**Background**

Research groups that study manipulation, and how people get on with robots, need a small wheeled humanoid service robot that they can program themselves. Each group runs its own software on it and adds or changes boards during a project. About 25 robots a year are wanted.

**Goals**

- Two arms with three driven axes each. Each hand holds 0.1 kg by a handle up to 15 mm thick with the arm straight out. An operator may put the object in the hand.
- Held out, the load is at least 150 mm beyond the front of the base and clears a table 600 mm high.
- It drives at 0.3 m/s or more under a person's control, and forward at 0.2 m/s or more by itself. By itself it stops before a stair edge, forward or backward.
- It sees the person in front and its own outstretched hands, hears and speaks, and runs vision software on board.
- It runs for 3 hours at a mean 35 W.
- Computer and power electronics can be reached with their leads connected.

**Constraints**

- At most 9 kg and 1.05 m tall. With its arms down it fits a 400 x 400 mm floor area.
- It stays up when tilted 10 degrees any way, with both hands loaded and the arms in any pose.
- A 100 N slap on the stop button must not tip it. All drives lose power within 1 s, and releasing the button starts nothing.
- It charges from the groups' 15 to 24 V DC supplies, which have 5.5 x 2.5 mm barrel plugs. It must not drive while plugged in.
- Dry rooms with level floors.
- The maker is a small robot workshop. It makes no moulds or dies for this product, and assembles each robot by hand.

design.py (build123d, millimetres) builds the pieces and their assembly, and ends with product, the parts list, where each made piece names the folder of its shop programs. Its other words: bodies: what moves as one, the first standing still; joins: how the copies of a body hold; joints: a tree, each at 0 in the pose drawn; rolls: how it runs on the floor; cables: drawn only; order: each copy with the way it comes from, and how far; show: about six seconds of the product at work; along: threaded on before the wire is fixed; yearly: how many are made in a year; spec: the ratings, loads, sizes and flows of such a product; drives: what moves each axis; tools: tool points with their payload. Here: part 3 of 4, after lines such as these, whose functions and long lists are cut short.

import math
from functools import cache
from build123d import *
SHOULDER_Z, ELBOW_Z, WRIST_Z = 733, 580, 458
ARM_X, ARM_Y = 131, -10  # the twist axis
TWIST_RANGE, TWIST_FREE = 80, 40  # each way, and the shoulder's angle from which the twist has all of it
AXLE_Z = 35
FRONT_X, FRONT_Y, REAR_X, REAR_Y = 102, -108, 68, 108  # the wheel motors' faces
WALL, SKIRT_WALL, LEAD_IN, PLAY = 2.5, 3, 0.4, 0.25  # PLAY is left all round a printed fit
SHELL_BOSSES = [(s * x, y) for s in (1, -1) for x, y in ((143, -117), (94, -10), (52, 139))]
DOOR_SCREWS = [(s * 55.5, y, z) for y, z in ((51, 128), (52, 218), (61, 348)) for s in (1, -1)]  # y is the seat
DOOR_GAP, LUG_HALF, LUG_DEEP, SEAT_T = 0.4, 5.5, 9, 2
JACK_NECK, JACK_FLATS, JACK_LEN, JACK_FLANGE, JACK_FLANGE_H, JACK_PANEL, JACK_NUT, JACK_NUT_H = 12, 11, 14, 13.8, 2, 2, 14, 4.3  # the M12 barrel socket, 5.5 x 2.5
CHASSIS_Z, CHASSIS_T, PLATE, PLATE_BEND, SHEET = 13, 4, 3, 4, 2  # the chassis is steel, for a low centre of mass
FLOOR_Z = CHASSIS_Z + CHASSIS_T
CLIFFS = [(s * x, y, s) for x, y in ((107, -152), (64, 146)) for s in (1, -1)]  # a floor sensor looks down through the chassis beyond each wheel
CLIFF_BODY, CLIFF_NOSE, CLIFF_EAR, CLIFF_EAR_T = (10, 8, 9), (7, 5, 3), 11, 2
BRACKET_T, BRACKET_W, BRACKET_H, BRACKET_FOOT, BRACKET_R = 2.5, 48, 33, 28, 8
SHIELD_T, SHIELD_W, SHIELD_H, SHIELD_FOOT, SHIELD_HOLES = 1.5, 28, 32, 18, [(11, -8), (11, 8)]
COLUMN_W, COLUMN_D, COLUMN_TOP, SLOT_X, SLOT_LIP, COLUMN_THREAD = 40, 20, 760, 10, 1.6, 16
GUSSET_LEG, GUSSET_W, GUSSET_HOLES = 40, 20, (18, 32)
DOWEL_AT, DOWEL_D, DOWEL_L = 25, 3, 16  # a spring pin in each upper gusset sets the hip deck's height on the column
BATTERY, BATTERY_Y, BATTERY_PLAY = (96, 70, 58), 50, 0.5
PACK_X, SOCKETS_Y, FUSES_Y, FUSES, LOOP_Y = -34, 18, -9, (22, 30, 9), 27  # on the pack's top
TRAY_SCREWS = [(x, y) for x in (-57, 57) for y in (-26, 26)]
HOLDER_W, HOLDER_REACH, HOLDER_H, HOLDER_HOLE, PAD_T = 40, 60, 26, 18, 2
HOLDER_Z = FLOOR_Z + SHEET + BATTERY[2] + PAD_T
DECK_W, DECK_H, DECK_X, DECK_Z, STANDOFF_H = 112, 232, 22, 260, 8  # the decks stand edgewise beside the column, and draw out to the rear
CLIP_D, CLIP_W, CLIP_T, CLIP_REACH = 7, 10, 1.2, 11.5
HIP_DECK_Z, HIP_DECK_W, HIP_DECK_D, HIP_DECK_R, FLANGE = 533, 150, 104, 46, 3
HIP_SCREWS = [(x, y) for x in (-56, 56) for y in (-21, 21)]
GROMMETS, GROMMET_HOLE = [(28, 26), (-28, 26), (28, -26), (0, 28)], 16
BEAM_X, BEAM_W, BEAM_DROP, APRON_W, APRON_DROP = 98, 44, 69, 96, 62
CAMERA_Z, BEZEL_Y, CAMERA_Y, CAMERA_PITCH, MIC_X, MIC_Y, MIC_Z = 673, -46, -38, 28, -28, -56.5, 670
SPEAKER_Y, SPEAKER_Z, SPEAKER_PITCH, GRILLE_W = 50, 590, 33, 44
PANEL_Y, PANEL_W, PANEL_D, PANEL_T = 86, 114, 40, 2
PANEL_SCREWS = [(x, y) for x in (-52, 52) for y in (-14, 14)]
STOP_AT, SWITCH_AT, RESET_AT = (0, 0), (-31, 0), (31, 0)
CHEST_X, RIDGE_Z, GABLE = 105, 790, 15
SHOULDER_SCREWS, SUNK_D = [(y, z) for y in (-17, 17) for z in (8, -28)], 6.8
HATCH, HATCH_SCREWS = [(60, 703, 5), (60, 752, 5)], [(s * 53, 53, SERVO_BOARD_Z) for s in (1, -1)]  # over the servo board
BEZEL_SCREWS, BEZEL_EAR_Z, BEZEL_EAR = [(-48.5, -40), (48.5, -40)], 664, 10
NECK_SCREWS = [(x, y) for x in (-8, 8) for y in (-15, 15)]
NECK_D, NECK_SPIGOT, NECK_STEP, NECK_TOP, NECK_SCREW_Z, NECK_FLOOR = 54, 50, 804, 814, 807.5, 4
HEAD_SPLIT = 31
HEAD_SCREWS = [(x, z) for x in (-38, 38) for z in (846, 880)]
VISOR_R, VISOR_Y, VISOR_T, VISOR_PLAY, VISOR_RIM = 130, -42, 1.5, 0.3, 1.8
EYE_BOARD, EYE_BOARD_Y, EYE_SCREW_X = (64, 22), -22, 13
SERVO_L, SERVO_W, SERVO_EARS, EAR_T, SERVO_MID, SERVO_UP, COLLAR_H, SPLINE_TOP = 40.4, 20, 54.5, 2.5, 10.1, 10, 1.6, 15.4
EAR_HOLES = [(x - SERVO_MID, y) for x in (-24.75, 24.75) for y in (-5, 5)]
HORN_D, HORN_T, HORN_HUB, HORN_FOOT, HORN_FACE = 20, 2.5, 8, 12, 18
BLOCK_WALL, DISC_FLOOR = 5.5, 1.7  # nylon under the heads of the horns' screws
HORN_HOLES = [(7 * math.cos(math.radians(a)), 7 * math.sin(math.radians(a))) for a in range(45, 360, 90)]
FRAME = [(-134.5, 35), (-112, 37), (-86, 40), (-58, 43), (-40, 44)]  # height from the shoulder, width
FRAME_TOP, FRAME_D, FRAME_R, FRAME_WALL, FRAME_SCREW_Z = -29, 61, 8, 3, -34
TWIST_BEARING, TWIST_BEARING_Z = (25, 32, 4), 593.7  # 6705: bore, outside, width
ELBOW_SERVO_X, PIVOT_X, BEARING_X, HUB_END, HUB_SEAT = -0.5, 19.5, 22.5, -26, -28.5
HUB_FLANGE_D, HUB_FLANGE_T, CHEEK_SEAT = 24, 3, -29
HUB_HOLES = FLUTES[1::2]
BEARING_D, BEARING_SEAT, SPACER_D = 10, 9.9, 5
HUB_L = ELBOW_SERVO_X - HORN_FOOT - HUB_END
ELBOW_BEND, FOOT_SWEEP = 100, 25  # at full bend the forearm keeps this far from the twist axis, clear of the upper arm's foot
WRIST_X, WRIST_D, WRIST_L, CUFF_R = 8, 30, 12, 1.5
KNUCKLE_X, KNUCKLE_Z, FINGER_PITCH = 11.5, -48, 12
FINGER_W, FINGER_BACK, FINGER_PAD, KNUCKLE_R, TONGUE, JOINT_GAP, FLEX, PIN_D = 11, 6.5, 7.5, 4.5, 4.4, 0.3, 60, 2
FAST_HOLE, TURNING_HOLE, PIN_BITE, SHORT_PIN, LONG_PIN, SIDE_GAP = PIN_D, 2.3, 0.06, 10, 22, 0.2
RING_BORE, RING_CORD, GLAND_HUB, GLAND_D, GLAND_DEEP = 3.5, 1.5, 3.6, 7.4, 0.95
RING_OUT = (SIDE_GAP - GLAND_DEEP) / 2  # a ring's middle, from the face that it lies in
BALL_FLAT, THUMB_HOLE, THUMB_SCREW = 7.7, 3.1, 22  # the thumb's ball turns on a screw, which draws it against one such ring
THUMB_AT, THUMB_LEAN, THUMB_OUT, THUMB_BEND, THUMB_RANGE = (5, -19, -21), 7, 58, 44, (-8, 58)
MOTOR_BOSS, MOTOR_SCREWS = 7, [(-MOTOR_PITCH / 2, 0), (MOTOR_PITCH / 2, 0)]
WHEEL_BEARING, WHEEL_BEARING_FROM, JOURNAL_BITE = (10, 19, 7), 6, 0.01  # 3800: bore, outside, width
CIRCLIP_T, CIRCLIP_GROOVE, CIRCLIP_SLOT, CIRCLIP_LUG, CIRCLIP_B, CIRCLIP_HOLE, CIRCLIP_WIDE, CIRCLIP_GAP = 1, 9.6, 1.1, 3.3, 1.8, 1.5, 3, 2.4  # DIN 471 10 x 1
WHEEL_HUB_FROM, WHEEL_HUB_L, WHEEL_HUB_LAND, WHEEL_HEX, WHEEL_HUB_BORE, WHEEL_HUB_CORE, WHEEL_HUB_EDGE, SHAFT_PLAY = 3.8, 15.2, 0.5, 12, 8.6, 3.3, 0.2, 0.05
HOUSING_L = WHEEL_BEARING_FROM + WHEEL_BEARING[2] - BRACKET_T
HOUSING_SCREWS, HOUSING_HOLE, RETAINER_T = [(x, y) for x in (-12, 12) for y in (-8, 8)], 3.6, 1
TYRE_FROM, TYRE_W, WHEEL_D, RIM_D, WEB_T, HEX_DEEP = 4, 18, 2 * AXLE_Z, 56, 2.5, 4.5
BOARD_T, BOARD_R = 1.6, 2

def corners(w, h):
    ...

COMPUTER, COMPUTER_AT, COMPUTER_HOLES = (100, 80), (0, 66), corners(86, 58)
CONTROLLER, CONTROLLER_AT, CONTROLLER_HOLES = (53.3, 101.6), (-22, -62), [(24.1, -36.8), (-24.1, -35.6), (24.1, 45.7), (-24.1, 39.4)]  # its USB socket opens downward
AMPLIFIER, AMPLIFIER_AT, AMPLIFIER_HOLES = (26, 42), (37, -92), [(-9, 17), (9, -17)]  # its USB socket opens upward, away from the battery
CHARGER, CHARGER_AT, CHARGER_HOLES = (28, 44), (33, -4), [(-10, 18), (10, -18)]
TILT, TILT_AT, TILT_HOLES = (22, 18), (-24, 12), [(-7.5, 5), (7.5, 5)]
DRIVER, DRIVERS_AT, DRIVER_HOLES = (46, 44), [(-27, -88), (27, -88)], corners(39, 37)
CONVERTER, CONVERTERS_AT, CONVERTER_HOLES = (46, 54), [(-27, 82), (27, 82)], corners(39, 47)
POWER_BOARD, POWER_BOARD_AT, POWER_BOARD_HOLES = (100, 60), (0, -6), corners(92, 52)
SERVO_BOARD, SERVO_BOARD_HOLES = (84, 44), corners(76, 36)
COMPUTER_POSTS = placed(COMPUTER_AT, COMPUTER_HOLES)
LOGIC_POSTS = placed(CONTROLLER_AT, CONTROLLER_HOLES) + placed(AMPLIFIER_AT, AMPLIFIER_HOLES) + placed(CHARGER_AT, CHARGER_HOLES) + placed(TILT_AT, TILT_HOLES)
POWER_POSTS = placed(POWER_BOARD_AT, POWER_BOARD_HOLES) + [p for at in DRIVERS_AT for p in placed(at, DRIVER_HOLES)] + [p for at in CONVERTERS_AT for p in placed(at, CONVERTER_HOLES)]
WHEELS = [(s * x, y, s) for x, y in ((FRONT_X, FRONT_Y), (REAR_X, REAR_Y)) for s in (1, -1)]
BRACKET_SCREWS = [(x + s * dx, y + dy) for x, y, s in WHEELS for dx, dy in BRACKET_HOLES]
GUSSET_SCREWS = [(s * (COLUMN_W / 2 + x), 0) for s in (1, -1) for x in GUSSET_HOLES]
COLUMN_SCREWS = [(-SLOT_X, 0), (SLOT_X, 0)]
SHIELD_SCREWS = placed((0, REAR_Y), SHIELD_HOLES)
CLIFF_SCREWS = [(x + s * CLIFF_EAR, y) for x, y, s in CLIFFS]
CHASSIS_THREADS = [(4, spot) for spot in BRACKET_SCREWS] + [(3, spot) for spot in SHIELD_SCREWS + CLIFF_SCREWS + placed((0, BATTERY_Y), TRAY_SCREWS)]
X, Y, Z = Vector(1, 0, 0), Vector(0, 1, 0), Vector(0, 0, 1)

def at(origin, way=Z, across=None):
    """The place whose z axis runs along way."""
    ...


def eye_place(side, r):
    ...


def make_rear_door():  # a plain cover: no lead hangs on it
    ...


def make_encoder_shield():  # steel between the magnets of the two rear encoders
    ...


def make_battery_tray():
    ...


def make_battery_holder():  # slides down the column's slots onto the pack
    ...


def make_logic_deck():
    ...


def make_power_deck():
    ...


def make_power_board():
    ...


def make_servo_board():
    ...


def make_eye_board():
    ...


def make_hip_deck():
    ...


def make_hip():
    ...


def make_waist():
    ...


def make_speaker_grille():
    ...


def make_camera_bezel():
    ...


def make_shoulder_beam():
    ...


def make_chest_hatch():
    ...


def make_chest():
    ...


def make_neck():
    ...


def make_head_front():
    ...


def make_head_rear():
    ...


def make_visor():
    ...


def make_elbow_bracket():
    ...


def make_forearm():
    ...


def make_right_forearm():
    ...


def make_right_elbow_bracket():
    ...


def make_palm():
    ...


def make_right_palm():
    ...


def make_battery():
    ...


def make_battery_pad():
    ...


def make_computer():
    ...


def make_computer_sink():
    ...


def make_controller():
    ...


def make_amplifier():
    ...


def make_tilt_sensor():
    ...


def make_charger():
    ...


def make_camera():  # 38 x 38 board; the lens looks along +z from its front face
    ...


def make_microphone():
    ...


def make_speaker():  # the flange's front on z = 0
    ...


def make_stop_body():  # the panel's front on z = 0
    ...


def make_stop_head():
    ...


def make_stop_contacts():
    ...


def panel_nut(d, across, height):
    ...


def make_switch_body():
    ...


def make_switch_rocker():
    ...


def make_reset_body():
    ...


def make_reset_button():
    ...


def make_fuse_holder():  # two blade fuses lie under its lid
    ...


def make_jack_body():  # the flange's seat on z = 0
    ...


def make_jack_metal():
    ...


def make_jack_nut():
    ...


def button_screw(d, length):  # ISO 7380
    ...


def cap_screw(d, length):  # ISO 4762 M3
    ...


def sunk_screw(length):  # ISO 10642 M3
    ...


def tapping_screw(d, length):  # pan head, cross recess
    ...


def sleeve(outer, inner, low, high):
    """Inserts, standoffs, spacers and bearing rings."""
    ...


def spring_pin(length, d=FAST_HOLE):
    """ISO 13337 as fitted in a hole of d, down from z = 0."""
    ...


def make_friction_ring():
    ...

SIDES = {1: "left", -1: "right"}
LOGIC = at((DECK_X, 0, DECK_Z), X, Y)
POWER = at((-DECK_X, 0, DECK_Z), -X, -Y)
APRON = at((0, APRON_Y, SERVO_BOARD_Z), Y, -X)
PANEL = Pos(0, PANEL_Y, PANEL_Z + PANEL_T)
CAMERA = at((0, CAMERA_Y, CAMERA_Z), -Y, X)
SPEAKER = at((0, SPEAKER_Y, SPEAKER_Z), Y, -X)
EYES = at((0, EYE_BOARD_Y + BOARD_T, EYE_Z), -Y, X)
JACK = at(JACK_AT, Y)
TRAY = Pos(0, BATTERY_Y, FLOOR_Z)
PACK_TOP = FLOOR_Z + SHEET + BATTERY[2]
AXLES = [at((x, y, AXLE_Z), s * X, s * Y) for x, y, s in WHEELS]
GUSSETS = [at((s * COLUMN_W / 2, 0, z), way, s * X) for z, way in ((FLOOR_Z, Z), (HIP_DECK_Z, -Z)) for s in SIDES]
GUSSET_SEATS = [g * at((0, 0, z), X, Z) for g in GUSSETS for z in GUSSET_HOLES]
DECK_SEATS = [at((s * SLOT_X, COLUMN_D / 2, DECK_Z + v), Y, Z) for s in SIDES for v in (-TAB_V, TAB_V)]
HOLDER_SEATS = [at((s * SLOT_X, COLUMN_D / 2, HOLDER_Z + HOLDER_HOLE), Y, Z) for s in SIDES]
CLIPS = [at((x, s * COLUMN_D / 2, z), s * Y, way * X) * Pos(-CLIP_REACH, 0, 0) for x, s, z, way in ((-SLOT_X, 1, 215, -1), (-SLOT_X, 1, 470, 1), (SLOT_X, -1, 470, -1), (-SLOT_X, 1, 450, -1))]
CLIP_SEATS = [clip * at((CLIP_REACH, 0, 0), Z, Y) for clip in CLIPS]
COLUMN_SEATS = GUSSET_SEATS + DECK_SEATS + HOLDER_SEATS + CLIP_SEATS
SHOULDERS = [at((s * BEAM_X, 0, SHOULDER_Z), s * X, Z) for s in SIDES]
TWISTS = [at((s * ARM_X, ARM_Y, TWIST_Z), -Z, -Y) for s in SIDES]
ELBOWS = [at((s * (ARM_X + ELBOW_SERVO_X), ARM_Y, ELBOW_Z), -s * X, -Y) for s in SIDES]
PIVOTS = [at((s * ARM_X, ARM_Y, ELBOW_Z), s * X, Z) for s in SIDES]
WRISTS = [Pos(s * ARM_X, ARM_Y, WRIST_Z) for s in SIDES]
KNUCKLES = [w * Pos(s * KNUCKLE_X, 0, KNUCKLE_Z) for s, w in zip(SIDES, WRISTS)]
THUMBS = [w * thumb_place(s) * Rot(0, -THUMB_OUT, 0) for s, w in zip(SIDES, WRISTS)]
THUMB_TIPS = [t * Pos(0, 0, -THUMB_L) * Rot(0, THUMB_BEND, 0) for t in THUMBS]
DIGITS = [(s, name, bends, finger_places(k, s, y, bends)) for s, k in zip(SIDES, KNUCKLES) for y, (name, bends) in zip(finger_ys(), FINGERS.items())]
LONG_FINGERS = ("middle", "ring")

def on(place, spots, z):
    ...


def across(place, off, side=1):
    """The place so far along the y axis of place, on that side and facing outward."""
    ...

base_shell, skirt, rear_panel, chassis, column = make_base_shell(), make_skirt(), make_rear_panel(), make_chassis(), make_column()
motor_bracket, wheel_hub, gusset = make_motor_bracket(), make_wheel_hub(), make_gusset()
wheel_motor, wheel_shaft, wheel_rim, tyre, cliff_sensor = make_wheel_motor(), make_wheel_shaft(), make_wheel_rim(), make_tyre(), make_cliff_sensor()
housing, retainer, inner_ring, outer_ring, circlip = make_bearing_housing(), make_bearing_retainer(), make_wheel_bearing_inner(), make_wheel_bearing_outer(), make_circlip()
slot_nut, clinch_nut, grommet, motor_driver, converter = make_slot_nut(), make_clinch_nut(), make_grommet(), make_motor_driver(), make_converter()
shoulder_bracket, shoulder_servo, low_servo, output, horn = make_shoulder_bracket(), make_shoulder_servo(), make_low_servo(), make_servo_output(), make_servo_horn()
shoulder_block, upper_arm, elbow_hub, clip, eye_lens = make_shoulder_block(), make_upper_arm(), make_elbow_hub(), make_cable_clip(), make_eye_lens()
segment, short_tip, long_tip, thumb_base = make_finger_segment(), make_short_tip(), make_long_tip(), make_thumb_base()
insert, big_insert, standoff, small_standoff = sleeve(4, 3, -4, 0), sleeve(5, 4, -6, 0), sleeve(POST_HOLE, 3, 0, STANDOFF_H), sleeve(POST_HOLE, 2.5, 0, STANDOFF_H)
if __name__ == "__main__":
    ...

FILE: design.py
    finger_pin, knuckle_pin, dowel, friction_ring = spring_pin(SHORT_PIN), spring_pin(LONG_PIN), spring_pin(DOWEL_L, DOWEL_D), make_friction_ring()
    twist_bore, twist_outside, twist_width = TWIST_BEARING
    board_top, hip_seat, beam_top = STANDOFF_H + BOARD_T, HIP_DECK_Z + SHEET, COLUMN_TOP + PLATE

    assembly = Compound(children=[
        Pos(0, 0, CHASSIS_Z) * chassis,  # Chassis-1
        *[at((x, y, FLOOR_Z), Z, s * X) * motor_bracket for x, y, s in WHEELS],  # Motor bracket
        *[p * wheel_motor for p in AXLES],  # Wheel motor
        *[p * wheel_shaft for p in AXLES],  # Wheel shaft
        *[q * button_screw(3, 6) for p in AXLES for q in on(p, MOTOR_SCREWS, BRACKET_T)],  # Motor screw
        *[p * Pos(0, 0, BRACKET_T) * housing for p in AXLES],  # Bearing housing
        *[p * Pos(0, 0, WHEEL_HUB_FROM) * wheel_hub for p in AXLES],  # Wheel hub
        *[p * Pos(0, 0, WHEEL_BEARING_FROM) * inner_ring for p in AXLES],  # Wheel bearing inner ring
        *[p * Pos(0, 0, WHEEL_BEARING_FROM) * outer_ring for p in AXLES],  # Wheel bearing outer ring
        *[p * Pos(0, 0, WHEEL_BEARING_FROM - CIRCLIP_T) * circlip for p in AXLES],  # Hub circlip
        *[p * Pos(0, 0, BRACKET_T + HOUSING_L) * retainer for p in AXLES],  # Bearing retainer
        *[q * button_screw(3, 14) for p in AXLES for q in on(p, HOUSING_SCREWS, BRACKET_T + HOUSING_L + RETAINER_T)],  # Housing screw
        *[p * wheel_rim for p in AXLES],  # Wheel rim
        *[p * tyre for p in AXLES],  # Tyre
        *[p * Pos(0, 0, WHEEL_HUB_FROM + WHEEL_HUB_L + WEB_T) * button_screw(4, 8) for p in AXLES],  # Wheel screw
        *[Pos(x, y, FLOOR_Z + BRACKET_T) * button_screw(4, 6) for x, y in BRACKET_SCREWS],  # Bracket screw
        Pos(0, REAR_Y, FLOOR_Z) * make_encoder_shield(),  # Encoder shield-1
        *[Pos(x, y, FLOOR_Z + SHIELD_T) * button_screw(3, 6) for x, y in SHIELD_SCREWS],  # Shield screw
        *[at((x, y, FLOOR_Z), Z, s * X) * cliff_sensor for x, y, s in CLIFFS],  # Cliff sensor

        *[Pos(x, y, FLOOR_Z + CLIFF_EAR_T) * button_screw(3, 6) for x, y in CLIFF_SCREWS],  # Sensor screw
        Pos(0, 0, FLOOR_Z) * column,  # Column-1
        *[at((x, y, CHASSIS_Z), -Z) * button_screw(5, 16) for x, y in COLUMN_SCREWS],  # Column screw
        *[p * gusset for p in GUSSETS],  # Gusset
        *[p * Pos(0, 0, -SLOT_LIP) * slot_nut for p in COLUMN_SEATS],  # Slot nut
        *[p * Pos(0, 0, PLATE) * button_screw(4, 8) for p in GUSSET_SEATS],  # Gusset screw
        *[p * at((PLATE, 0, DOWEL_AT), X) * dowel for p in GUSSETS[2:]],  # Gusset pin
        *[p * Pos(x, 0, PLATE) * clinch_nut for p in GUSSETS for x in GUSSET_HOLES],  # Gusset nut
        *[at((x, y, CHASSIS_Z), -Z) * button_screw(4, 10) for x, y in GUSSET_SCREWS],  # Foot screw
        *[Pos(x, y, hip_seat) * button_screw(4, 8) for x, y in GUSSET_SCREWS],  # Hip deck screw
        *[p * Pos(0, 0, SHEET) * button_screw(4, 6) for p in DECK_SEATS],  # Deck screw
        *[p * clip for p in CLIPS],  # Cable clip
        *[p * Pos(0, 0, 2 * CLIP_T + 0.2) * button_screw(4, 8) for p in CLIP_SEATS],  # Clip screw
        TRAY * make_battery_tray(),  # Battery tray-1
        TRAY * Pos(0, 0, SHEET) * make_battery(),  # Battery-1
        Pos(PACK_X, BATTERY_Y + FUSES_Y, PACK_TOP) * make_fuse_holder(),  # Fuse holder-1
        *[p * button_screw(3, 6) for p in on(TRAY, TRAY_SCREWS, SHEET)],  # Tray screw
        Pos(0, BATTERY_Y - 5, HOLDER_Z - PAD_T) * make_battery_pad(),  # Battery pad-1
        Pos(0, COLUMN_D / 2, HOLDER_Z) * make_battery_holder(),  # Battery holder-1
        *[p * Pos(0, 0, SHEET) * button_screw(4, 6) for p in HOLDER_SEATS],  # Holder screw
        LOGIC * make_logic_deck(),  # Logic deck-1
        *[p * small_standoff for p in on(LOGIC, COMPUTER_POSTS, 0)],  # Computer standoff
        *[p * standoff for p in on(LOGIC, LOGIC_POSTS, 0) + on(POWER, POWER_POSTS, 0) + on(APRON, SERVO_BOARD_HOLES, 0)],  # Standoff
        *[p * button_screw(2.5, 6) for p in on(LOGIC, COMPUTER_POSTS, board_top)],  # Computer screw
        *[p * button_screw(3, 6) for p in on(LOGIC, LOGIC_POSTS, board_top) + on(POWER, POWER_POSTS, board_top) + on(APRON, SERVO_BOARD_HOLES, board_top)],  # Board screw
        LOGIC * Pos(*COMPUTER_AT, STANDOFF_H) * make_computer(),  # Computer-1
        LOGIC * Pos(*COMPUTER_AT, STANDOFF_H) * make_computer_sink(),  # Computer heat sink-1
        LOGIC * Pos(*CONTROLLER_AT, STANDOFF_H) * make_controller(),  # Controller-1
        LOGIC * Pos(*AMPLIFIER_AT, STANDOFF_H) * make_amplifier(),  # Amplifier-1
        LOGIC * Pos(*CHARGER_AT, STANDOFF_H) * make_charger(),  # Charger-1
        LOGIC * Pos(*TILT_AT, STANDOFF_H) * make_tilt_sensor(),  # Tilt sensor-1
        POWER * make_power_deck(),  # Power deck-1
        POWER * Pos(*POWER_BOARD_AT, STANDOFF_H) * make_power_board(),  # Power board-1
        *[p * motor_driver for p in on(POWER, DRIVERS_AT, STANDOFF_H)],  # Motor driver
        POWER * Pos(*CONVERTERS_AT[0], STANDOFF_H) * converter,  # Servo converter-1
        POWER * Pos(*CONVERTERS_AT[1], STANDOFF_H) * converter,  # Logic converter-1
        Location() * base_shell,  # Base shell-1
        Location() * skirt,  # Skirt-1
        *[at((x, y, FLOOR_Z), -Z) * big_insert for x, y in SHELL_BOSSES],  # Shell insert
        *[at((x, y, CHASSIS_Z), -Z) * button_screw(4, 10) for x, y in SHELL_BOSSES],  # Shell screw
        Location() * make_rear_door(),  # Rear door-1
        *[at(spot, Y) * insert for spot in DOOR_SCREWS + HATCH_SCREWS],  # Door insert
        *[at(spot, Y) * Pos(0, 0, SEAT_T) * button_screw(3, 6) for spot in DOOR_SCREWS + HATCH_SCREWS],  # Door screw
        PANEL * Pos(0, 0, -PANEL_T) * rear_panel,  # Rear panel-1
        *[p * insert for p in on(PANEL, PANEL_SCREWS, -PANEL_T)],  # Panel insert
        *[p * button_screw(3, 6) for p in on(PANEL, PANEL_SCREWS, 0)],  # Panel screw
        PANEL * Pos(*STOP_AT) * make_stop_body(),  # Stop button body-1
        PANEL * Pos(*STOP_AT) * make_stop_head(),  # Stop button head-1
        PANEL * Pos(*STOP_AT) * panel_nut(16, 19, 4),  # Stop button nut-1
        PANEL * Pos(*STOP_AT) * make_stop_contacts(),  # Stop button contacts-1
        PANEL * Pos(*SWITCH_AT) * make_switch_body(),  # Main switch body-1
        PANEL * Pos(*SWITCH_AT) * make_switch_rocker(),  # Main switch rocker-1
        PANEL * Pos(*RESET_AT) * make_reset_body(),  # Reset button body-1
        PANEL * Pos(*RESET_AT) * make_reset_button(),  # Reset button-1
        PANEL * Pos(*RESET_AT) * panel_nut(12, 14, 3),  # Reset button nut-1
        JACK * make_jack_body(),  # Charging socket-1
        JACK * make_jack_metal(),  # Charging socket contacts-1
        JACK * Pos(0, 0, JACK_PANEL - WALL) * make_jack_nut(),  # Charging socket nut-1
        Pos(0, 0, HIP_DECK_Z) * make_hip_deck(),  # Hip deck-1
        *[at((x, y, HIP_DECK_Z), -Z) * clinch_nut for x, y in HIP_SCREWS],  # Clinch nut
        *[Pos(x, y, hip_seat) * grommet for x, y in GROMMETS],  # Grommet
        Location() * make_hip(),  # Hip-1
        Location() * make_waist(),  # Waist-1
        *[Pos(x, y, hip_seat + 2 * FLANGE) * button_screw(4, 12) for x, y in HIP_SCREWS],  # Waist screw
        Location() * make_camera_bezel(),  # Camera bezel-1
        *[Pos(x, y, BEZEL_EAR_Z + 3) * tapping_screw(2.9, 9.5) for x, y in BEZEL_SCREWS],  # Bezel screw
        CAMERA * make_camera(),  # Camera-1
        *[p * Rot(180, 0, 0) * tapping_screw(2.2, 6.5) for p in on(CAMERA, corners(CAMERA_PITCH, CAMERA_PITCH), -BOARD_T)],  # Camera screw
        at((MIC_X, MIC_Y, MIC_Z), -Y) * make_microphone(),  # Microphone-1
        SPEAKER * make_speaker(),  # Speaker-1
        SPEAKER * make_speaker_grille(),  # Speaker grille-1
        *[p * button_screw(3, 8) for p in on(SPEAKER, corners(SPEAKER_PITCH, SPEAKER_PITCH), SHEET)],  # Speaker screw
        *[p * insert for p in on(SPEAKER, corners(SPEAKER_PITCH, SPEAKER_PITCH), -1.5)],  # Speaker insert
        Pos(0, 0, COLUMN_TOP) * make_shoulder_beam(),  # Shoulder beam-1
        APRON * Pos(0, 0, STANDOFF_H) * make_servo_board(),  # Servo board-1
        *[p * shoulder_servo for p in SHOULDERS],  # Shoulder servo
        *[p * output for p in SHOULDERS],  # Shoulder output
        *[q * button_screw(3, 6) for p in SHOULDERS for q in on(p, EAR_HOLES, EAR_T)],  # Shoulder servo screw
        Pos(0, 0, beam_top) * make_neck(),  # Neck-1
        *[Pos(x, y, beam_top) * button_screw(5, 16) for x, y in COLUMN_SCREWS],  # Beam screw
        *[Pos(x, y, beam_top + NECK_FLOOR) * button_screw(3, 8) for x, y in NECK_SCREWS],  # Neck screw
        Location() * make_chest(),  # Chest-1
        Location() * make_chest_hatch(),  # Chest hatch-1
        *[at((s * CHEST_X, 0, SHOULDER_Z), s * X, s * Y) * shoulder_bracket for s in SIDES],  # Shoulder bracket
        *[at((s * (CHEST_X + PLATE), y, SHOULDER_Z + z), s * X) * sunk_screw(14) for s in SIDES for y, z in SHOULDER_SCREWS],  # Chest screw
        Location() * make_head_front(),  # Head front-1
        Location() * make_head_rear(),  # Head rear-1
        Location() * make_visor(),  # Visor-1
        *[eye_place(s, VISOR_R - VISOR_T - 1.2) * eye_lens for s in SIDES],  # Eye lens
        EYES * make_eye_board(),  # Eye board-1
        *[EYES * at((s * EYE_SCREW_X, 0, 0), -Z) * tapping_screw(2.9, 9.5) for s in SIDES],  # Eye board screw
        *[at((x, HEAD_SPLIT - 1.5, z), Y) * insert for x, z in HEAD_SCREWS],  # Head insert
        *[at((x, HEAD_SPLIT + 2.5, z), Y) * button_screw(3, 8) for x, z in HEAD_SCREWS],  # Head screw
        *[at((s * NECK_SPIGOT / 2, 0, NECK_SCREW_Z), s * X) * Pos(0, 0, -0.1) * insert for s in SIDES],  # Neck insert
        *[at((s * (NECK_D / 2 + 0.5), 0, NECK_SCREW_Z), s * X) * button_screw(3, 6) for s in SIDES],  # Collar screw
        *[p * horn for p in SHOULDERS + TWISTS],  # Servo horn
        *[p * Pos(0, 0, HORN_FACE - 1.7) * button_screw(3, 5) for p in SHOULDERS + TWISTS],  # Horn screw
        *[at((s * ARM_X, 0, SHOULDER_Z), Z, s * X) * shoulder_block for s in SIDES],  # Shoulder block
        *[q * button_screw(3, 10) for p in SHOULDERS for q in on(p, HORN_HOLES, HORN_FACE + BLOCK_WALL)],  # Block screw
        *[Pos(s * ARM_X, 0, SHOULDER_Z) * upper_arm for s in SIDES],  # Upper arm
        *[at((s * ARM_X + k * (FRAME[-1][1] / 2 - FRAME_WALL - PLAY), 0, SHOULDER_Z + FRAME_SCREW_Z), k * X) * insert for s in SIDES for k in SIDES],  # Block insert
        *[at((s * ARM_X + k * FRAME[-1][1] / 2, 0, SHOULDER_Z + FRAME_SCREW_Z), k * X) * sunk_screw(8) for s in SIDES for k in SIDES],  # Frame screw
        *[p * low_servo for p in TWISTS],  # Twist servo
        *[p * output for p in TWISTS],  # Twist output
        *[q * Rot(180, 0, 0) * tapping_screw(2.9, 9.5) for p in TWISTS for q in on(p, EAR_HOLES, 0)],  # Twist servo screw
        *[Pos(s * ARM_X, ARM_Y, TWIST_BEARING_Z) * sleeve(twist_bore + 3.4, twist_bore, 0, twist_width) for s in SIDES],  # Twist bearing inner ring
        *[Pos(s * ARM_X, ARM_Y, TWIST_BEARING_Z) * sleeve(twist_outside, twist_outside - 3.4, 0, twist_width) for s in SIDES],  # Twist bearing outer ring
        Pos(ARM_X, ARM_Y, ELBOW_Z) * make_elbow_bracket(),  # Left elbow bracket-1
        Pos(-ARM_X, ARM_Y, ELBOW_Z) * make_right_elbow_bracket(),  # Right elbow bracket-1
        *[q * Rot(180, 0, 0) * button_screw(3, 5) for p in TWISTS for q in on(p, HORN_HOLES, HORN_FACE - HORN_T - DISC_FLOOR)],  # Disc screw
        *[p * low_servo for p in ELBOWS],  # Elbow servo
        *[p * output for p in ELBOWS],  # Elbow output
        *[q * tapping_screw(2.9, 9.5) for p in ELBOWS for q in on(p, EAR_HOLES, EAR_T)],  # Elbow servo screw
        *[p * Pos(0, 0, HORN_FOOT) * elbow_hub for p in ELBOWS],  # Elbow hub
        *[p * Pos(0, 0, ELBOW_SERVO_X - HUB_SEAT) * cap_screw(3, 16) for p in ELBOWS],  # Hub screw
        *[q * sunk_screw(6) for p in ELBOWS for q in on(p, HUB_HOLES, ELBOW_SERVO_X - CHEEK_SEAT)],  # Cheek screw
        *[p * Pos(0, 0, PIVOT_X) * sleeve(4, 3, -6, 0) for p in PIVOTS],  # Pivot insert
        *[p * sleeve(SPACER_D, 3.2, PIVOT_X, BEARING_X) for p in PIVOTS],  # Pivot spacer
        *[p * Pos(0, 0, BEARING_X) * sleeve(5.2, 3, 0, 4) for p in PIVOTS],  # Bearing inner ring
        *[p * Pos(0, 0, BEARING_X) * sleeve(BEARING_D, 5.4, 0, 4) for p in PIVOTS],  # Bearing outer ring
        *[p * Pos(0, 0, BEARING_X + 4) * button_screw(3, 12) for p in PIVOTS],  # Pivot screw
        Pos(ARM_X, ARM_Y, ELBOW_Z) * make_forearm(),  # Left forearm-1
        Pos(-ARM_X, ARM_Y, ELBOW_Z) * make_right_forearm(),  # Right forearm-1
        WRISTS[0] * make_palm(),  # Left palm-1
        WRISTS[1] * make_right_palm(),  # Right palm-1
        *[w * at((s * WRIST_X, WRIST_D / 2 - 0.2, WRIST_L / 2), Y) * insert for s, w in zip(SIDES, WRISTS)],  # Wrist insert
        *[w * at((s * WRIST_X, 19, WRIST_L / 2), Y) * button_screw(3, 8) for s, w in zip(SIDES, WRISTS)],  # Wrist screw
        *[p * segment for *_, places in DIGITS for p in places[:2]],  # Finger segment
        *[places[2] * long_tip for _, name, _, places in DIGITS if name in LONG_FINGERS],  # Long fingertip
        *[places[2] * short_tip for _, name, _, places in DIGITS if name not in LONG_FINGERS],  # Short fingertip
        *[p * short_tip for p in THUMB_TIPS],  # Short fingertip
        *[p * thumb_base for p in THUMBS],  # Thumb base
        *[across(p, SHORT_PIN / 2) * finger_pin for *_, places in DIGITS for p in places[1:]],  # Finger pin
        *[across(p, SHORT_PIN / 2) * finger_pin for p in THUMB_TIPS],  # Finger pin
        *[across(k, y + LONG_PIN / 2) * knuckle_pin for k in KNUCKLES for y in (-FINGER_PITCH, FINGER_PITCH)],  # Knuckle pin
        *[across(p, TONGUE / 2 + RING_OUT, k) * friction_ring for *_, places in DIGITS for p in places for k in (1, -1)],  # Finger ring
        *[across(p, TONGUE / 2 + RING_OUT, k) * friction_ring for p in THUMB_TIPS for k in (1, -1)],  # Finger ring
        *[across(p, BALL_FLAT + RING_OUT, s) * friction_ring for s, p in zip(SIDES, THUMBS)],  # Thumb ring
        *[across(p, BALL_FLAT - GLAND_DEEP, -s) * tapping_screw(2.9, THUMB_SCREW) for s, p in zip(SIDES, THUMBS)],  # Thumb screw
    ])


# ======== The product

def some(name, first, last=None):
    return [f"{name}-{k}" for k in range(first, (last or first) + 1)]


def share(name, k, count):
    """The copies that belong to the k-th wheel, arm or hand."""
    return some(name, (k - 1) * count + 1, k * count)


def put(copies, way=None, travel=25):
    step = {"put": [copies] if isinstance(copies, str) else copies}
    return step if way is None else {**step, "from": list(way), "travel": travel}


def group(name, steps, way, travel):
    return [{"group": name, "steps": steps}, put("@" + name, way, travel)]


def way_of(place, local=Z):
    return (place * Pos(local)).position - place.position


def made(name, material, finish, threads=()):
    return {name: {"folder": name.lower().replace(" ", "_"), "material": material, "finish": finish, **({"threads": list(threads)} if threads else {})}}


def thread(d, start, end, male=False, pitch=None):
    return {"male": male, "d": d, "pitch": pitch or {3: 0.5, 4: 0.7, 5: 0.8}[d], "from": list(start), "to": list(end)}


def unit(bought, *parts):
    """The pieces of one bought unit, as (name, material, finish, grams, threads ...)."""
    return {name: {"bought": bought, "material": material, "finish": finish, "grams": grams, **({"threads": threads} if threads else {})}
            for name, material, finish, grams, *threads in parts}


def servo(bought, name, grams):
    return unit(bought, (f"{name} servo", "aluminium", "black plastic", grams), (f"{name} output", "steel", "steel", 1.2, thread(3, (0, 0, SPLINE_TOP), (0, 0, SPLINE_TOP - 6))))


WHITE, BLACK, BARE, SHEET_ALLOY = "white paint", "black paint", "aluminium", "aluminium 5052-H32"
BLACK_ALLOY, STEEL, ZINC = "#1a1a1c anodised aluminium", "mild steel S235", "zinc steel"
LOW_SERVO = "low-profile digital servo 40 x 20 x 25, metal gears 250:1, two ball bearings, 180 deg, 7.4 V 2 A, 1.2 N m, with position feedback lead"
STANDARD = {  # screws on the wheels, the horns and the elbows go in with threadlocker
    "ISO7380 M2.5x6": ["Computer screw"], "ISO7380 M3x5": ["Horn screw", "Disc screw"],
    "ISO7380 M3x6": ["Motor screw", "Shield screw", "Sensor screw", "Tray screw", "Board screw", "Door screw", "Panel screw", "Shoulder servo screw", "Collar screw"],
    "ISO7380 M3x8": ["Neck screw", "Head screw", "Speaker screw", "Wrist screw"], "ISO7380 M3x10": ["Block screw"], "ISO7380 M3x12": ["Pivot screw"], "ISO7380 M3x14": ["Housing screw"],
    "ISO7380 M4x6": ["Deck screw", "Holder screw", "Bracket screw"], "ISO7380 M4x8": ["Wheel screw", "Gusset screw", "Hip deck screw", "Clip screw"],
    "ISO7380 M4x10": ["Foot screw", "Shell screw"], "ISO7380 M4x12": ["Waist screw"],
    "ISO7380 M5x16": ["Column screw", "Beam screw"], "ISO10642 M3x6": ["Cheek screw"], "ISO10642 M3x8": ["Frame screw"], "ISO10642 M3x14": ["Chest screw"],
    "TAPPING 2.2x6.5": ["Camera screw"], "TAPPING 2.9x22": ["Thumb screw"],
    "TAPPING 2.9x9.5": ["Bezel screw", "Eye board screw", "Twist servo screw", "Elbow servo screw"],
    "INSERT M3x4": ["Door insert", "Panel insert", "Speaker insert", "Head insert", "Neck insert", "Block insert", "Wrist insert"], "INSERT M3x6": ["Pivot insert"], "INSERT M4x6": ["Shell insert"],
    "STANDOFF M3x8": ["Standoff"], "STANDOFF M2.5x8": ["Computer standoff"], "CLINCH M4": ["Clinch nut", "Gusset nut"],
    "BEARING 623": ["Bearing inner ring", "Bearing outer ring"], "ORING 3.5x1.5": ["Finger ring", "Thumb ring"]}  # the rings are NBR of 70 Shore, fitted dry
DARK_SCREWS = ("Chest screw", "Collar screw", "Twist servo screw", "Elbow servo screw")
BEAM_THREADS = [(s, y, SHOULDER_Z - COLUMN_TOP + z) for s in SIDES for y, z in [hole[::-1] for hole in EAR_HOLES] + SHOULDER_SCREWS]

pieces = {
    **made("Chassis", STEEL, ZINC, [thread(size, (x, y, CHASSIS_T), (x, y, 0)) for size, (x, y) in CHASSIS_THREADS]),
    **made("Motor bracket", STEEL, ZINC, [thread(3, (BRACKET_T, y, AXLE_Z - FLOOR_Z + z), (0, y, AXLE_Z - FLOOR_Z + z)) for y, z in HOUSING_SCREWS]),
    **made("Encoder shield", STEEL, ZINC), **made("Bearing housing", "aluminium 6061-T6", BARE), **made("Bearing retainer", STEEL, ZINC),
    **made("Wheel hub", "free-cutting steel 11SMnPb30", "blackened steel", [thread(4, (0, 0, WHEEL_HUB_L), (0, 0, WHEEL_HUB_BORE))]),
    **made("Column", "aluminium 6063-T6", BARE, [thread(5, (x, y, z), (x, y, z + s * COLUMN_THREAD)) for x, y in COLUMN_SCREWS for z, s in ((0, 1), (COLUMN_TOP - FLOOR_Z, -1))]),
    **made("Gusset", SHEET_ALLOY, BARE), **made("Battery tray", SHEET_ALLOY, BARE), **made("Battery holder", SHEET_ALLOY, BARE),
    **made("Logic deck", SHEET_ALLOY, BARE), **made("Power deck", SHEET_ALLOY, BARE), **made("Hip deck", SHEET_ALLOY, BARE),
    **made("Shoulder beam", SHEET_ALLOY, BARE, [thread(3, (s * BEAM_X, y, z), (s * (BEAM_X - PLATE), y, z)) for s, y, z in BEAM_THREADS]
           + [thread(3, (x, y, PLATE), (x, y, 0)) for x, y in NECK_SCREWS]),
    **made("Shoulder bracket", SHEET_ALLOY, BLACK_ALLOY), **made("Speaker grille", SHEET_ALLOY, BLACK_ALLOY),
    **made("Elbow hub", "aluminium 6061-T6", "#7a1424 anodised aluminium", [thread(3, (x, y, HUB_L), (x, y, HUB_L - HUB_FLANGE_T)) for x, y in HUB_HOLES]),
    **made("Power board", "FR4", "green"), **made("Servo board", "FR4", "green"), **made("Eye board", "FR4", "green"),
    **made("Base shell", "PA12", WHITE), **made("Skirt", "PA12", WHITE), **made("Rear door", "PA12", WHITE), **made("Rear panel", SHEET_ALLOY, BLACK_ALLOY),
    **made("Hip", "PA12", BLACK), **made("Waist", "PA12", BLACK), **made("Camera bezel", "PA12", "#d4d6d6 paint"), **made("Chest", "PA12", WHITE),
    **made("Chest hatch", "PA12", WHITE), **made("Neck", "PA12", WHITE), **made("Head front", "PA12", WHITE), **made("Head rear", "PA12", WHITE),
    **made("Visor", "acrylic", "black plastic"), **made("Eye lens", "resin", "#1848ff plastic"),
    **made("Left forearm", "PA12", WHITE), **made("Right forearm", "PA12", WHITE), **made("Left palm", "PA12", WHITE), **made("Right palm", "PA12", WHITE),
    **{key: value for name in ("Shoulder block", "Upper arm", "Left elbow bracket", "Right elbow bracket", "Finger segment", "Long fingertip", "Short fingertip", "Thumb base")
       for key, value in made(name, "PA12", "white plastic").items()},
    **{name: {"bought": size, **({"finish": "blackened steel"} if name in DARK_SCREWS else {})} for size, names in STANDARD.items() for name in names},
    **{name: {"bought": size, "material": "spring steel", "finish": "oiled spring steel", "grams": grams, "flexible": True} for name, size, grams in (
        ("Finger pin", "slotted spring pin ISO 13337 2 x 10, light duty", 0.08), ("Knuckle pin", "slotted spring pin ISO 13337 2 x 22, light duty", 0.18),
        ("Gusset pin", "slotted spring pin ISO 13337 3 x 16, light duty, 3.5 kN", 0.26))},
    "Hub screw": {"bought": "ISO4762 M3x16", "material": "aluminium 7075-T6", "finish": "#7a1424 anodised aluminium"},
    "Cable clip": {"bought": "nylon P-clip 7 mm, 10 wide, M4, black", "material": "pa6", "finish": "black plastic", "grams": 0.7, "flexible": True},
    **unit("gear motor 25 mm, 12 V 2.5 A, 99:1, 100 rpm, 0.5 N m, with magnetic encoder",
           ("Wheel motor", "steel", "zinc steel", 108, *[thread(3, (x, y, 0), (x, y, -5)) for x, y in MOTOR_SCREWS]), ("Wheel shaft", "steel", "steel", 2)),
    **unit("double-row angular contact ball bearing 3800-2RS, 10 x 19 x 7, 1.4 kN static", ("Wheel bearing inner ring", "steel", "steel", 2.8), ("Wheel bearing outer ring", "steel", "steel", 5.2)),
    "Hub circlip": {"bought": "shaft circlip DIN 471 10 x 1, groove 9.6 x 1.1", "material": "spring steel", "finish": "blackened spring steel", "grams": 0.43, "flexible": True},
    **unit("convergent reflective infrared floor sensor with one ear, 5 to 25 mm, 5 V 15 mA, 1 ms, with lead", ("Cliff sensor", "pc", "black plastic", 2)),
    **unit("six-axis inertial sensor module, 22 x 18, SPI, 5 V 5 mA", ("Tilt sensor", "FR4", "blue plastic", 3)),
    **unit("robot wheel 70 x 18, rubber on plastic, 12 mm hexagon", ("Wheel rim", "pa6", "grey plastic", 15), ("Tyre", "rubber", "black rubber", 28)),
    **servo("standard digital servo 40 x 20 x 40, metal gears 275:1, two ball bearings, 180 deg, 7.4 V 3 A, 2.5 N m, with position feedback lead", "Shoulder", 65),
    **servo(LOW_SERVO, "Twist", 43), **servo(LOW_SERVO, "Elbow", 43),
    **unit("aluminium disc horn, 25 teeth, four M3 on a 14 mm circle",
           ("Servo horn", "aluminium", BLACK_ALLOY, 2.5, *[thread(3, (x, y, HORN_FACE), (x, y, HORN_FACE - HORN_T)) for x, y in HORN_HOLES])),
    **unit("round spacer 3.2 x 5 x 3, black", ("Pivot spacer", "steel", "blackened steel", 0.27)),
    **unit("thin section ball bearing 6705, 25 x 32 x 4", ("Twist bearing inner ring", "steel", "steel", 3.3), ("Twist bearing outer ring", "steel", "steel", 3.7)),
    **unit("roll-in slot nut with spring ball for profile 20, slot 6, M4, steel", ("Slot nut", "mild steel", "zinc steel", 2.2, thread(4, (0, 0, 1.3), (0, 0, -3.1)))),
    **unit("lithium-ion battery pack 3S5P of 2.5 Ah cells, 11.1 V 12.5 Ah, 30 A, with protection board, thermistor and lifting loop", ("Battery", "lithium cells in pvc", "blue plastic", 730)),
    **unit("self-adhesive foam pad 36 x 46 x 3, pressed to 2", ("Battery pad", "foam", "black foam", 1)),
    **unit("embedded GPU computer on a 100 x 80 carrier, 5 V 10 W, with heat sink", ("Computer", "FR4", "green", 75), ("Computer heat sink", "aluminium", BLACK_ALLOY, 65)),
    **unit("microcontroller board, ATmega2560, 102 x 53, 5 V 0.5 W from USB", ("Controller", "FR4", "#14688c plastic", 37)),
    **unit("USB audio amplifier module, 5 V 3 W", ("Amplifier", "FR4", "green", 8)),
    **unit("CC/CV charger module, 15 to 24 V in, 12.6 V 3 A out, common minus, reverse blocking, with thermistor input", ("Charger", "FR4", "blue plastic", 20)),
    **unit("dual motor driver module with encoder inputs, 12 V, 2 x 5 A, limited to 2.5 A", ("Motor driver", "FR4", "red plastic", 30)),
    **unit("step-down converter module 12 V to 7.4 V 15 A", ("Servo converter", "FR4", "blue plastic", 70)),
    **unit("step-down converter module 12 V to 5 V 5 A", ("Logic converter", "FR4", "blue plastic", 55)),
    **unit("USB camera module 1080p, 38 x 38, with microphone input, 5 V 1 W", ("Camera", "FR4", "black plastic", 20)),
    **unit("electret microphone, 6 mm, with two solder pads", ("Microphone", "aluminium", "black", 0.3)),
    **unit("loudspeaker in a 40 mm square frame, 4 ohm 3 W", ("Speaker", "steel", "black", 44)),
    **unit("emergency stop mushroom button for a 16 mm hole, turn to release, one NC contact 5 A",
           ("Stop button body", "pa6", "yellow plastic", 5, thread(16, (0, 0, -0.5), (0, 0, -9.5), True, 1)), ("Stop button head", "pa6", "red plastic", 6),
           ("Stop button nut", "pa6", "grey plastic", 1.5, thread(16, (0, 0, -2), (0, 0, -6), pitch=1)), ("Stop button contacts", "pa6", "grey plastic", 5)),
    **unit("round rocker switch, hole 23, on-off, 12 V 25 A", ("Main switch body", "pa6", "black plastic", 6), ("Main switch rocker", "pc", "black plastic", 2.5)),
    **unit("panel push button 12 mm, momentary, raised, 2 A", ("Reset button body", "stainless steel 304", "stainless steel", 5, thread(12, (0, 0, 0), (0, 0, -12), True, 0.75)),
           ("Reset button", "stainless steel 304", "stainless steel", 0.8), ("Reset button nut", "nickel brass", "nickel", 1.1, thread(12, (0, 0, -2), (0, 0, -5), pitch=0.75))),
    **unit("two-way blade fuse holder with a 25 A and a 5 A fuse, self-adhesive", ("Fuse holder", "pbt", "black plastic", 12)),
    **unit("DC barrel socket, panel 5.5 x 2.5, M12, 24 V 5 A",  # its switch tag meets the sleeve until a plug enters
           ("Charging socket", "pa6, glass-filled", "black plastic", 2.01, thread(JACK_NECK, (0, 0, -JACK_LEN), (0, 0, 0), True, 1)),
           ("Charging socket contacts", "brass, nickel-plated", "nickel", 0.55),
           ("Charging socket nut", "brass, nickel-plated", "nickel", 2.07, thread(JACK_NECK, (0, 0, -JACK_PANEL - JACK_NUT_H), (0, 0, -JACK_PANEL), pitch=1))),
    **unit("rubber grommet for a 16 mm hole, 16 x 12, 2 mm panel", ("Grommet", "rubber", "black rubber", 1.4)),
}

bodies, joints, drives = {"frame": ["Chassis-1"]}, [], []

joins = [["Skirt-1", "Base shell-1", "glue"], ["Visor-1", "Head front-1", "glue"], ["Microphone-1", "Camera bezel-1", "glue"],
         ["Battery pad-1", "Battery holder-1", "glue"], ["Fuse holder-1", "Battery-1", "glue"], ["Main switch body-1", "Rear panel-1", "snap"],
         *[[f"Gusset pin-{k}", host, "press"] for k in (1, 2) for host in ("Column-1", f"Gusset-{k + 2}")],
         *[[copy, host, "press"] for copies, host in (  # clinch fasteners are pressed cold; all inserts are knurled and melted in
             (some("Computer standoff", 1, 4) + some("Standoff", 1, 10), "Logic deck-1"), (some("Standoff", 11, 30), "Power deck-1"), (some("Standoff", 31, 34), "Shoulder beam-1"),
             (some("Clinch nut", 1, 4), "Hip deck-1"), (some("Shell insert", 1, 6), "Base shell-1"), (some("Panel insert", 1, 4) + some("Speaker insert", 1, 4), "Waist-1"),
             *[(share("Gusset nut", k, 2), f"Gusset-{k}") for k in range(1, 5)],
             (some("Door insert", 1, 2), "Base shell-1"), (some("Door insert", 3, 6), "Skirt-1"), (some("Door insert", 7, 8), "Chest-1"),
             (some("Head insert", 1, 4), "Head front-1"), (some("Neck insert", 1, 2), "Neck-1")) for copy in copies]]


def hinge(name, parent, moves, copies, place, axis, span=None, **more):
    bodies[moves] = copies
    joints.append({"name": name, "type": "hinge", "on": parent, "moves": moves, "at": list(place.position), "axis": list(axis), **({"range": list(span)} if span else {}), **more})


def wheel_unit(k, place, name):
    """One driven wheel: its joint, and the steps that build it and bolt it to the chassis."""
    out = way_of(place)
    hub, inner, outer, circlip = (f"{piece}-{k}" for piece in ("Wheel hub", "Wheel bearing inner ring", "Wheel bearing outer ring", "Hub circlip"))
    hinge(name, "frame", name, [hub, inner, circlip, *[f"{piece}-{k}" for piece in ("Wheel shaft", "Wheel rim", "Tyre", "Wheel screw")]], place, X)
    drives.append({"joint": name, "by": [f"Wheel motor-{k}", f"Wheel shaft-{k}"], "rated": 0.5, "peak": 1.5, "speed": 600, "brake": False})
    joins.append([hub, inner, "press"])
    steps = [put(f"Motor bracket-{k}"), put([f"Wheel motor-{k}", f"Wheel shaft-{k}"], -out), put(share("Motor screw", k, 2), out), put(f"Bearing housing-{k}", out),
             *group(name + " hub", [put(hub), put([inner, outer], -out), put(circlip, -out)], out, 25), put(f"Bearing retainer-{k}", out), put(share("Housing screw", k, 4), out),
             put([f"Wheel rim-{k}", f"Tyre-{k}"], out), put(f"Wheel screw-{k}", out)]
    return [*group(name + " unit", steps, Z, 60), put(share("Bracket screw", k, 4), Z)]


def rings_on(rings, place):
    """The steps that lay a pair of O-rings in the two faces of a tongue."""
    return [{"put": [ring], "path": [list(way_of(place, s * Y) * 2), list(way_of(place, -Z) * 20)]} for s, ring in zip((1, -1), rings)]


def hand(k, s):
    """The friction hinges of one hand, and the steps that pin it together."""
    side, palm, clear = SIDES[s], f"{SIDES[s].title()} palm-1", {"after": {f"{SIDES[s]} elbow": 90}}  # while the arm hangs, the skirt is in a closing finger's way
    steps, fingers = [put(palm), put(f"Wrist insert-{k}", Y)], []
    for j, (_, name, bends, places) in enumerate(DIGITS[4 * k - 4:4 * k], 4 * k - 3):
        (first, second), pins, finger = share("Finger segment", j, 2), share("Finger pin", j, 2), f"{side} {name}"
        tip = f"{'Long' if name in LONG_FINGERS else 'Short'} fingertip-{2 * k - (name in ('index', 'middle'))}"
        rings = [share("Finger ring", 3 * j - 2 + i, 2) for i in range(3)]
        links = ((f"{side} forearm", [first, pins[0], *rings[1]]), (f"{finger} 1", [second, pins[1], *rings[2]]), (f"{finger} 2", [tip]))
        for i, ((parent, copies), pair, place, bend) in enumerate(zip(links, rings, places, bends), 1):
            hinge(f"{finger} {i}", parent, f"{finger} {i}", copies, place, way_of(place, Y), (-bend, FLEX - bend), holds_by=[pair[0], copies[0]], **clear)
        bodies[f"{side} forearm"] += rings[0]
        joins.extend([[pins[0], first, "press"], [pins[1], second, "press"]])
        steps += rings_on(rings[0], places[0])
        fingers += group(finger, [put(first), *rings_on(rings[1], places[1]), put(second, way_of(places[1], -Z)), put(pins[0], -Y),
                                  *rings_on(rings[2], places[2]), put(tip, way_of(places[2], -Z)), put(pins[1], -Y)], way_of(places[0], -Z), 25)
    base, tip, tip_pin, place, tip_place = f"Thumb base-{k}", f"Short fingertip-{4 + k}", f"Finger pin-{16 + k}", THUMBS[k - 1], THUMB_TIPS[k - 1]
    ring, screw, pair = f"Thumb ring-{k}", f"Thumb screw-{k}", share("Finger ring", 3 * len(DIGITS) + k, 2)
    hinge(f"{side} thumb 1", f"{side} forearm", f"{side} thumb 1", [base, ring, tip_pin, *pair], place, way_of(place, -Y), THUMB_RANGE, holds_by=[ring, palm])
    hinge(f"{side} thumb 2", f"{side} thumb 1", f"{side} thumb 2", [tip], tip_place, way_of(tip_place, Y), (-THUMB_BEND, FLEX - THUMB_BEND), holds_by=[pair[0], tip])
    bodies[f"{side} forearm"].append(screw)
    joins.extend([[tip_pin, base, "press"], *[[pin, palm, "press"] for pin in share("Knuckle pin", k, 2)], [f"Wrist insert-{k}", palm, "press"]])
    thumb = [put(base), *rings_on(pair, tip_place), put(tip, way_of(tip_place * Rot(0, -THUMB_BEND / 2, 0), -Z)), put(tip_pin, way_of(place, Y)), put(ring, way_of(place, s * Y))]
    return [*steps, *fingers, put(f"Knuckle pin-{2 * k - 1}", -Y, 35), put(f"Knuckle pin-{2 * k}", Y, 35), *group(f"{side} thumb", thumb, -Y, 30), put(screw, way_of(place, -s * Y), 35)]


def arm(k, s):
    """The three driven joints of one arm, and the steps that build it and hang it on the shoulder."""
    side, out, horn = SIDES[s], s * X, f"Servo horn-{k + 2}"
    bracket, forearm = f"{side.title()} elbow bracket-1", f"{side.title()} forearm-1"

    def one(*names):
        return [f"{name}-{k}" for name in names]

    hinge(f"{side} shoulder", "frame", f"{side} upper arm", one("Shoulder output", "Servo horn", "Horn screw", "Shoulder block", "Upper arm", "Twist servo", "Twist bearing outer ring")
          + share("Block screw", k, 4) + share("Block insert", k, 2) + share("Frame screw", k, 2) + share("Twist servo screw", k, 4), SHOULDERS[k - 1], -X, (-45, 135))
    # The controller allows 2 degrees of inward twist for each degree that the shoulder is forward: none (and 60 outward) on an arm that hangs or is swung back,
    # all 80 from 40 to 100, and 10 above that, beside the head. At any bend of the elbow an open hand and its forearm then keep 4 from the body. It also keeps the hands apart.
    # It cannot know how the fingers are set: it parks the arm at shoulder 15 and elbow 20, where every setting is clear, and goes lower only when told that the hand is open.
    hinge(f"{side} twist", f"{side} upper arm", f"{side} elbow bracket", [bracket, horn, f"Horn screw-{k + 2}"] + share("Disc screw", k, 4) + share("Elbow servo screw", k, 4)
          + one("Twist output", "Twist bearing inner ring", "Elbow servo", "Pivot insert", "Pivot spacer", "Bearing inner ring", "Pivot screw"), TWISTS[k - 1], s * Z, (-TWIST_RANGE, TWIST_RANGE),
          after={f"{side} shoulder": TWIST_FREE})
    hinge(f"{side} elbow", f"{side} elbow bracket", f"{side} forearm", [forearm, f"{side.title()} palm-1"]
          + one("Elbow output", "Elbow hub", "Hub screw", "Bearing outer ring", "Wrist insert", "Wrist screw") + share("Cheek screw", k, 4) + share("Knuckle pin", k, 2), PIVOTS[k - 1], -X, (0, ELBOW_BEND))
    for name, rated, peak, speed in (("Shoulder", 1, 2.5, 60), ("Twist", 0.4, 1.2, 90), ("Elbow", 0.4, 1.2, 90)):
        drives.append({"joint": f"{side} {name.lower()}", "by": one(f"{name} servo", f"{name} output"), "rated": rated, "peak": peak, "speed": speed, "brake": False})
    joins.extend([[*one("Pivot insert"), bracket, "press"], [*one("Bearing outer ring"), forearm, "press"], *[[copy, *one("Shoulder block"), "press"] for copy in share("Block insert", k, 2)]])
    joins.extend([[*one("Twist bearing inner ring"), bracket, "glue"], [*one("Twist bearing outer ring", "Upper arm"), "glue"]])
    elbow = [put(bracket), put(one("Pivot insert"), out), {"put": [horn], "path": [[0, 0, -9], [-s * 35, 0, 0]]}, put(share("Disc screw", k, 4), Z),
             put(one("Twist bearing inner ring", "Twist bearing outer ring"), Z)]
    lower = [put(forearm), *group(f"{side} hand", hand(k, s), -Z, 25), put(one("Wrist screw"), Y)]
    top = [put(one("Shoulder block")), put(f"Block insert-{2 * k - 1}", X), put(f"Block insert-{2 * k}", -X)]
    steps = [put(one("Upper arm")), put(one("Twist servo", "Twist output"), Z, 120), put(share("Twist servo screw", k, 4), Z, 110),
             *group(f"{side} elbow with its horn", elbow, -Z, 25), put(f"Horn screw-{k + 2}", -Z, 40),
             put(one("Elbow servo", "Elbow output"), -out, 40), put(share("Elbow servo screw", k, 4), -out), put(one("Elbow hub"), -out),
             *group(f"{side} forearm with its hand", lower, -Z, 50), put(share("Cheek screw", k, 4), -out), put(one("Hub screw"), -out),
             put(one("Pivot spacer"), out), put(one("Bearing inner ring", "Bearing outer ring"), out), put(one("Pivot screw"), out),
             *group(f"{side} block", top, Z, 25), put(f"Frame screw-{2 * k - 1}", X), put(f"Frame screw-{2 * k}", -X)]
    return [put(one("Servo horn"), out), put(one("Horn screw"), out), *group(f"{side} arm", steps, out, 40), put(share("Block screw", k, 4), out, 30)]


WHEEL_NAMES = [f"{SIDES[s]} {end} wheel" for end in ("front", "rear") for s in SIDES]
# The decks are wired on the open frame, before the skirt comes down over them. In service the battery lifts out by the rear door, and the two decks
# draw 110 out of it side by side, on the loops in their leads. The servo board is behind the hatch, the camera under the chest, and an arm comes off by
# its four block screws. With its six screws out and the arms raised, the skirt slides 90 up the torso and bares wheels and motors; its only leads,
# those of the charging socket, are plugged in through the door and go slack as it rises.
order = [
    put("Chassis-1"), put("Encoder shield-1", Z, 40), put(some("Shield screw", 1, 2), Z), put(some("Cliff sensor", 1, 4), Z), put(some("Sensor screw", 1, 4), Z),
    *[step for k, (place, name) in enumerate(zip(AXLES, WHEEL_NAMES), 1) for step in wheel_unit(k, place, name)],
    put("Column-1", Z, 30), put(some("Column screw", 1, 2), -Z),
    put(some("Slot nut", 1, len(COLUMN_SEATS)), Z, COLUMN_TOP),  # each is rolled in from the front
    *[step for k, g in enumerate(GUSSETS, 1) for step in (*group(f"gusset {k} with its nuts", [put(f"Gusset-{k}"), put(share("Gusset nut", k, 2), way_of(g), 8)], way_of(g, X), 25),
                                                          *([put(f"Gusset pin-{k - 2}", way_of(g, X))] if k > 2 else []), put(share("Gusset screw", k, 2), way_of(g, X)))],
    put(some("Foot screw", 1, 4), -Z),
    put("Battery tray-1", Z, 60), put(some("Tray screw", 1, 4), Z),
    *[step for k, c in enumerate(CLIPS, 1) for step in (put(f"Cable clip-{k}", way_of(c)), put(f"Clip screw-{k}", way_of(c)))],  # the column's leads are laid in them now
    *group("logic", [put("Logic deck-1"), put(some("Computer standoff", 1, 4) + some("Standoff", 1, 10), -X), put(["Computer-1", "Computer heat sink-1"], X),
                     put(["Controller-1", "Amplifier-1", "Charger-1", "Tilt sensor-1"], X), put(some("Computer screw", 1, 4) + some("Board screw", 1, 10), X)], Y, 80), put(some("Deck screw", 1, 2), Y, 80),
    *group("power", [put("Power deck-1"), put(some("Standoff", 11, 30), X), put(["Power board-1", *some("Motor driver", 1, 2), "Servo converter-1", "Logic converter-1"], -X),
                     put(some("Board screw", 11, 30), -X)], Y, 80), put(some("Deck screw", 3, 4), Y, 80),
    *group("skirt with its base", [put("Base shell-1"), put(some("Shell insert", 1, 6), -Z), put(["Charging socket-1", "Charging socket contacts-1"], Y, 40), put("Charging socket nut-1", -Y),
                                   put("Skirt-1", Z), put(some("Door insert", 1, 6), Y)], Z, COLUMN_TOP),
    put(some("Shell screw", 1, 6), -Z),
    *group("hip deck with its nuts", [put("Hip deck-1"), put(some("Clinch nut", 1, 4), -Z), put(some("Grommet", 1, len(GROMMETS)), Z)], Z, 240), put(some("Hip deck screw", 1, 4), Z),
    put("Hip-1", Z, 320),
    *group("waist with its camera", [put("Waist-1"), put(some("Panel insert", 1, 4), Z), put(some("Speaker insert", 1, 4), Y),
                                     put("Speaker-1", Y, 30), put("Speaker grille-1", Y), put(some("Speaker screw", 1, 4), Y),
                                     {"group": "bezel", "steps": [put("Camera bezel-1"), put("Microphone-1", Y), put("Camera-1", Y, 35), put(some("Camera screw", 1, 4), Y)]},
                                     {"put": ["@bezel"], "path": [[0, 25, 0], [0, 0, 70]]}, put(some("Bezel screw", 1, 2), Z, 50)], Z, 240),
    put(some("Waist screw", 1, 4), Z, 170),
    *group("panel", [put("Rear panel-1"), put(["Stop button body-1", "Stop button head-1"], Z), put("Stop button nut-1", -Z), put("Stop button contacts-1", -Z),
                     put(["Main switch body-1", "Main switch rocker-1"], Z, 35), put(["Reset button body-1", "Reset button-1"], Z, 35),
                     put("Reset button nut-1", -Z, 35)], Z, 45), put(some("Panel screw", 1, 4), Z),
    *group("beam", [put("Shoulder beam-1"), put(some("Standoff", 31, 34), -Y, 12), put("Servo board-1", Y), put(some("Board screw", 31, 34), Y),
                    *[step for k, s in enumerate(SIDES, 1) for step in (put([f"Shoulder servo-{k}", f"Shoulder output-{k}"], s * X, 40), put(share("Shoulder servo screw", k, 4), s * X))]], Z, 80),
    put(some("Beam screw", 1, 2), Z),
    *group("neck with its inserts", [put("Neck-1"), put("Neck insert-1", X), put("Neck insert-2", -X)], Z, 25), put(some("Neck screw", 1, 4), Z, 80),
    *group("chest with its inserts", [put("Chest-1"), put(some("Door insert", 7, 8), Y)], Z, 130),
    *[step for k, s in enumerate(SIDES, 1) for step in (put(f"Shoulder bracket-{k}", s * X), put(share("Chest screw", k, 4), s * X))],
    *[step for k, s in enumerate(SIDES, 1) for step in arm(k, s)],
    *group("head", [put("Head front-1"), put(some("Head insert", 1, 4), Y), *[put(f"Eye lens-{k}", way_of(eye_place(s, VISOR_R))) for k, s in enumerate(SIDES, 1)], put("Visor-1", -Y),
                    put("Eye board-1", Y, 70), put(some("Eye board screw", 1, 2), Y, 70), put("Head rear-1", Y), put(some("Head screw", 1, 4), Y)], Z, 25),
    put("Collar screw-1", X), put("Collar screw-2", -X), put("Chest hatch-1", Y), put(some("Door screw", 7, 8), Y),
    {"group": "pack", "steps": [put("Battery-1"), put("Fuse holder-1", Z)]}, {"put": ["@pack"], "path": [[0, 0, 56], [0, 130, 0]]},
    {"group": "holder", "steps": [put("Battery holder-1"), put("Battery pad-1", -Z)]}, {"put": ["@holder"], "path": [[0, 0, 10], [0, 130, 0]]}, put(some("Holder screw", 1, 2), Y, 100),
    put("Rear door-1", Y, 80), put(some("Door screw", 1, 6), Y),
]

for name, spot, travel, pair in (("stop button", STOP_AT, 4, ["Stop button body-1", "Stop button head-1"]),  # it latches, and is turned to let go
                                 ("reset button", RESET_AT, 1.5, ["Reset button body-1", "Reset button-1"])):  # its own spring returns it
    bodies[name] = pair[1:]
    joints.append({"name": name, "type": "slide", "on": "frame", "moves": name, "at": list((PANEL * Pos(*spot)).position), "axis": list(-Z), "range": [0, travel], "holds_by": pair})
hinge("main switch", "frame", "rocker", ["Main switch rocker-1"], PANEL * Pos(*SWITCH_AT), -X, (0, 20), holds_by=["Main switch body-1", "Main switch rocker-1"])


def lead(d, cores, *points):
    """A wire for each finish of cores, side by side through points ([body,] place[, direction]); without a direction it runs from the point before to the point after."""
    points = [p if isinstance(p[0], str) else ("frame", *(p if isinstance(p[0], tuple) else (p,))) for p in points]
    places = [Vector(p[1]) for p in points]
    legs = [(b - a).normalized() for a, b in zip(places, places[1:])]
    ways = [(Vector(p[2]) if len(p) > 2 else before + after).normalized() for p, before, after in zip(points, legs[:1] + legs, legs + legs[-1:])]
    sides = [ways[0].cross(Y if abs(ways[0].Y) < 0.7 else Z).normalized()]
    for before, way in zip(ways, ways[1:]):
        sides.append(sides[-1] - (before + way) * (sides[-1].dot(way) / (1 + before.dot(way))))
    spread = d / 2 / math.sin(math.pi / len(cores)) if len(cores) > 1 else 0
    return [{"d": d, "finish": finish, "through": [[p[0], list(place + side.rotate(Axis((0, 0, 0), way), 360 * k / len(cores)) * spread), list(way)]
                                                   for p, place, way, side in zip(points, places, ways, sides)]} for k, finish in enumerate(cores)]
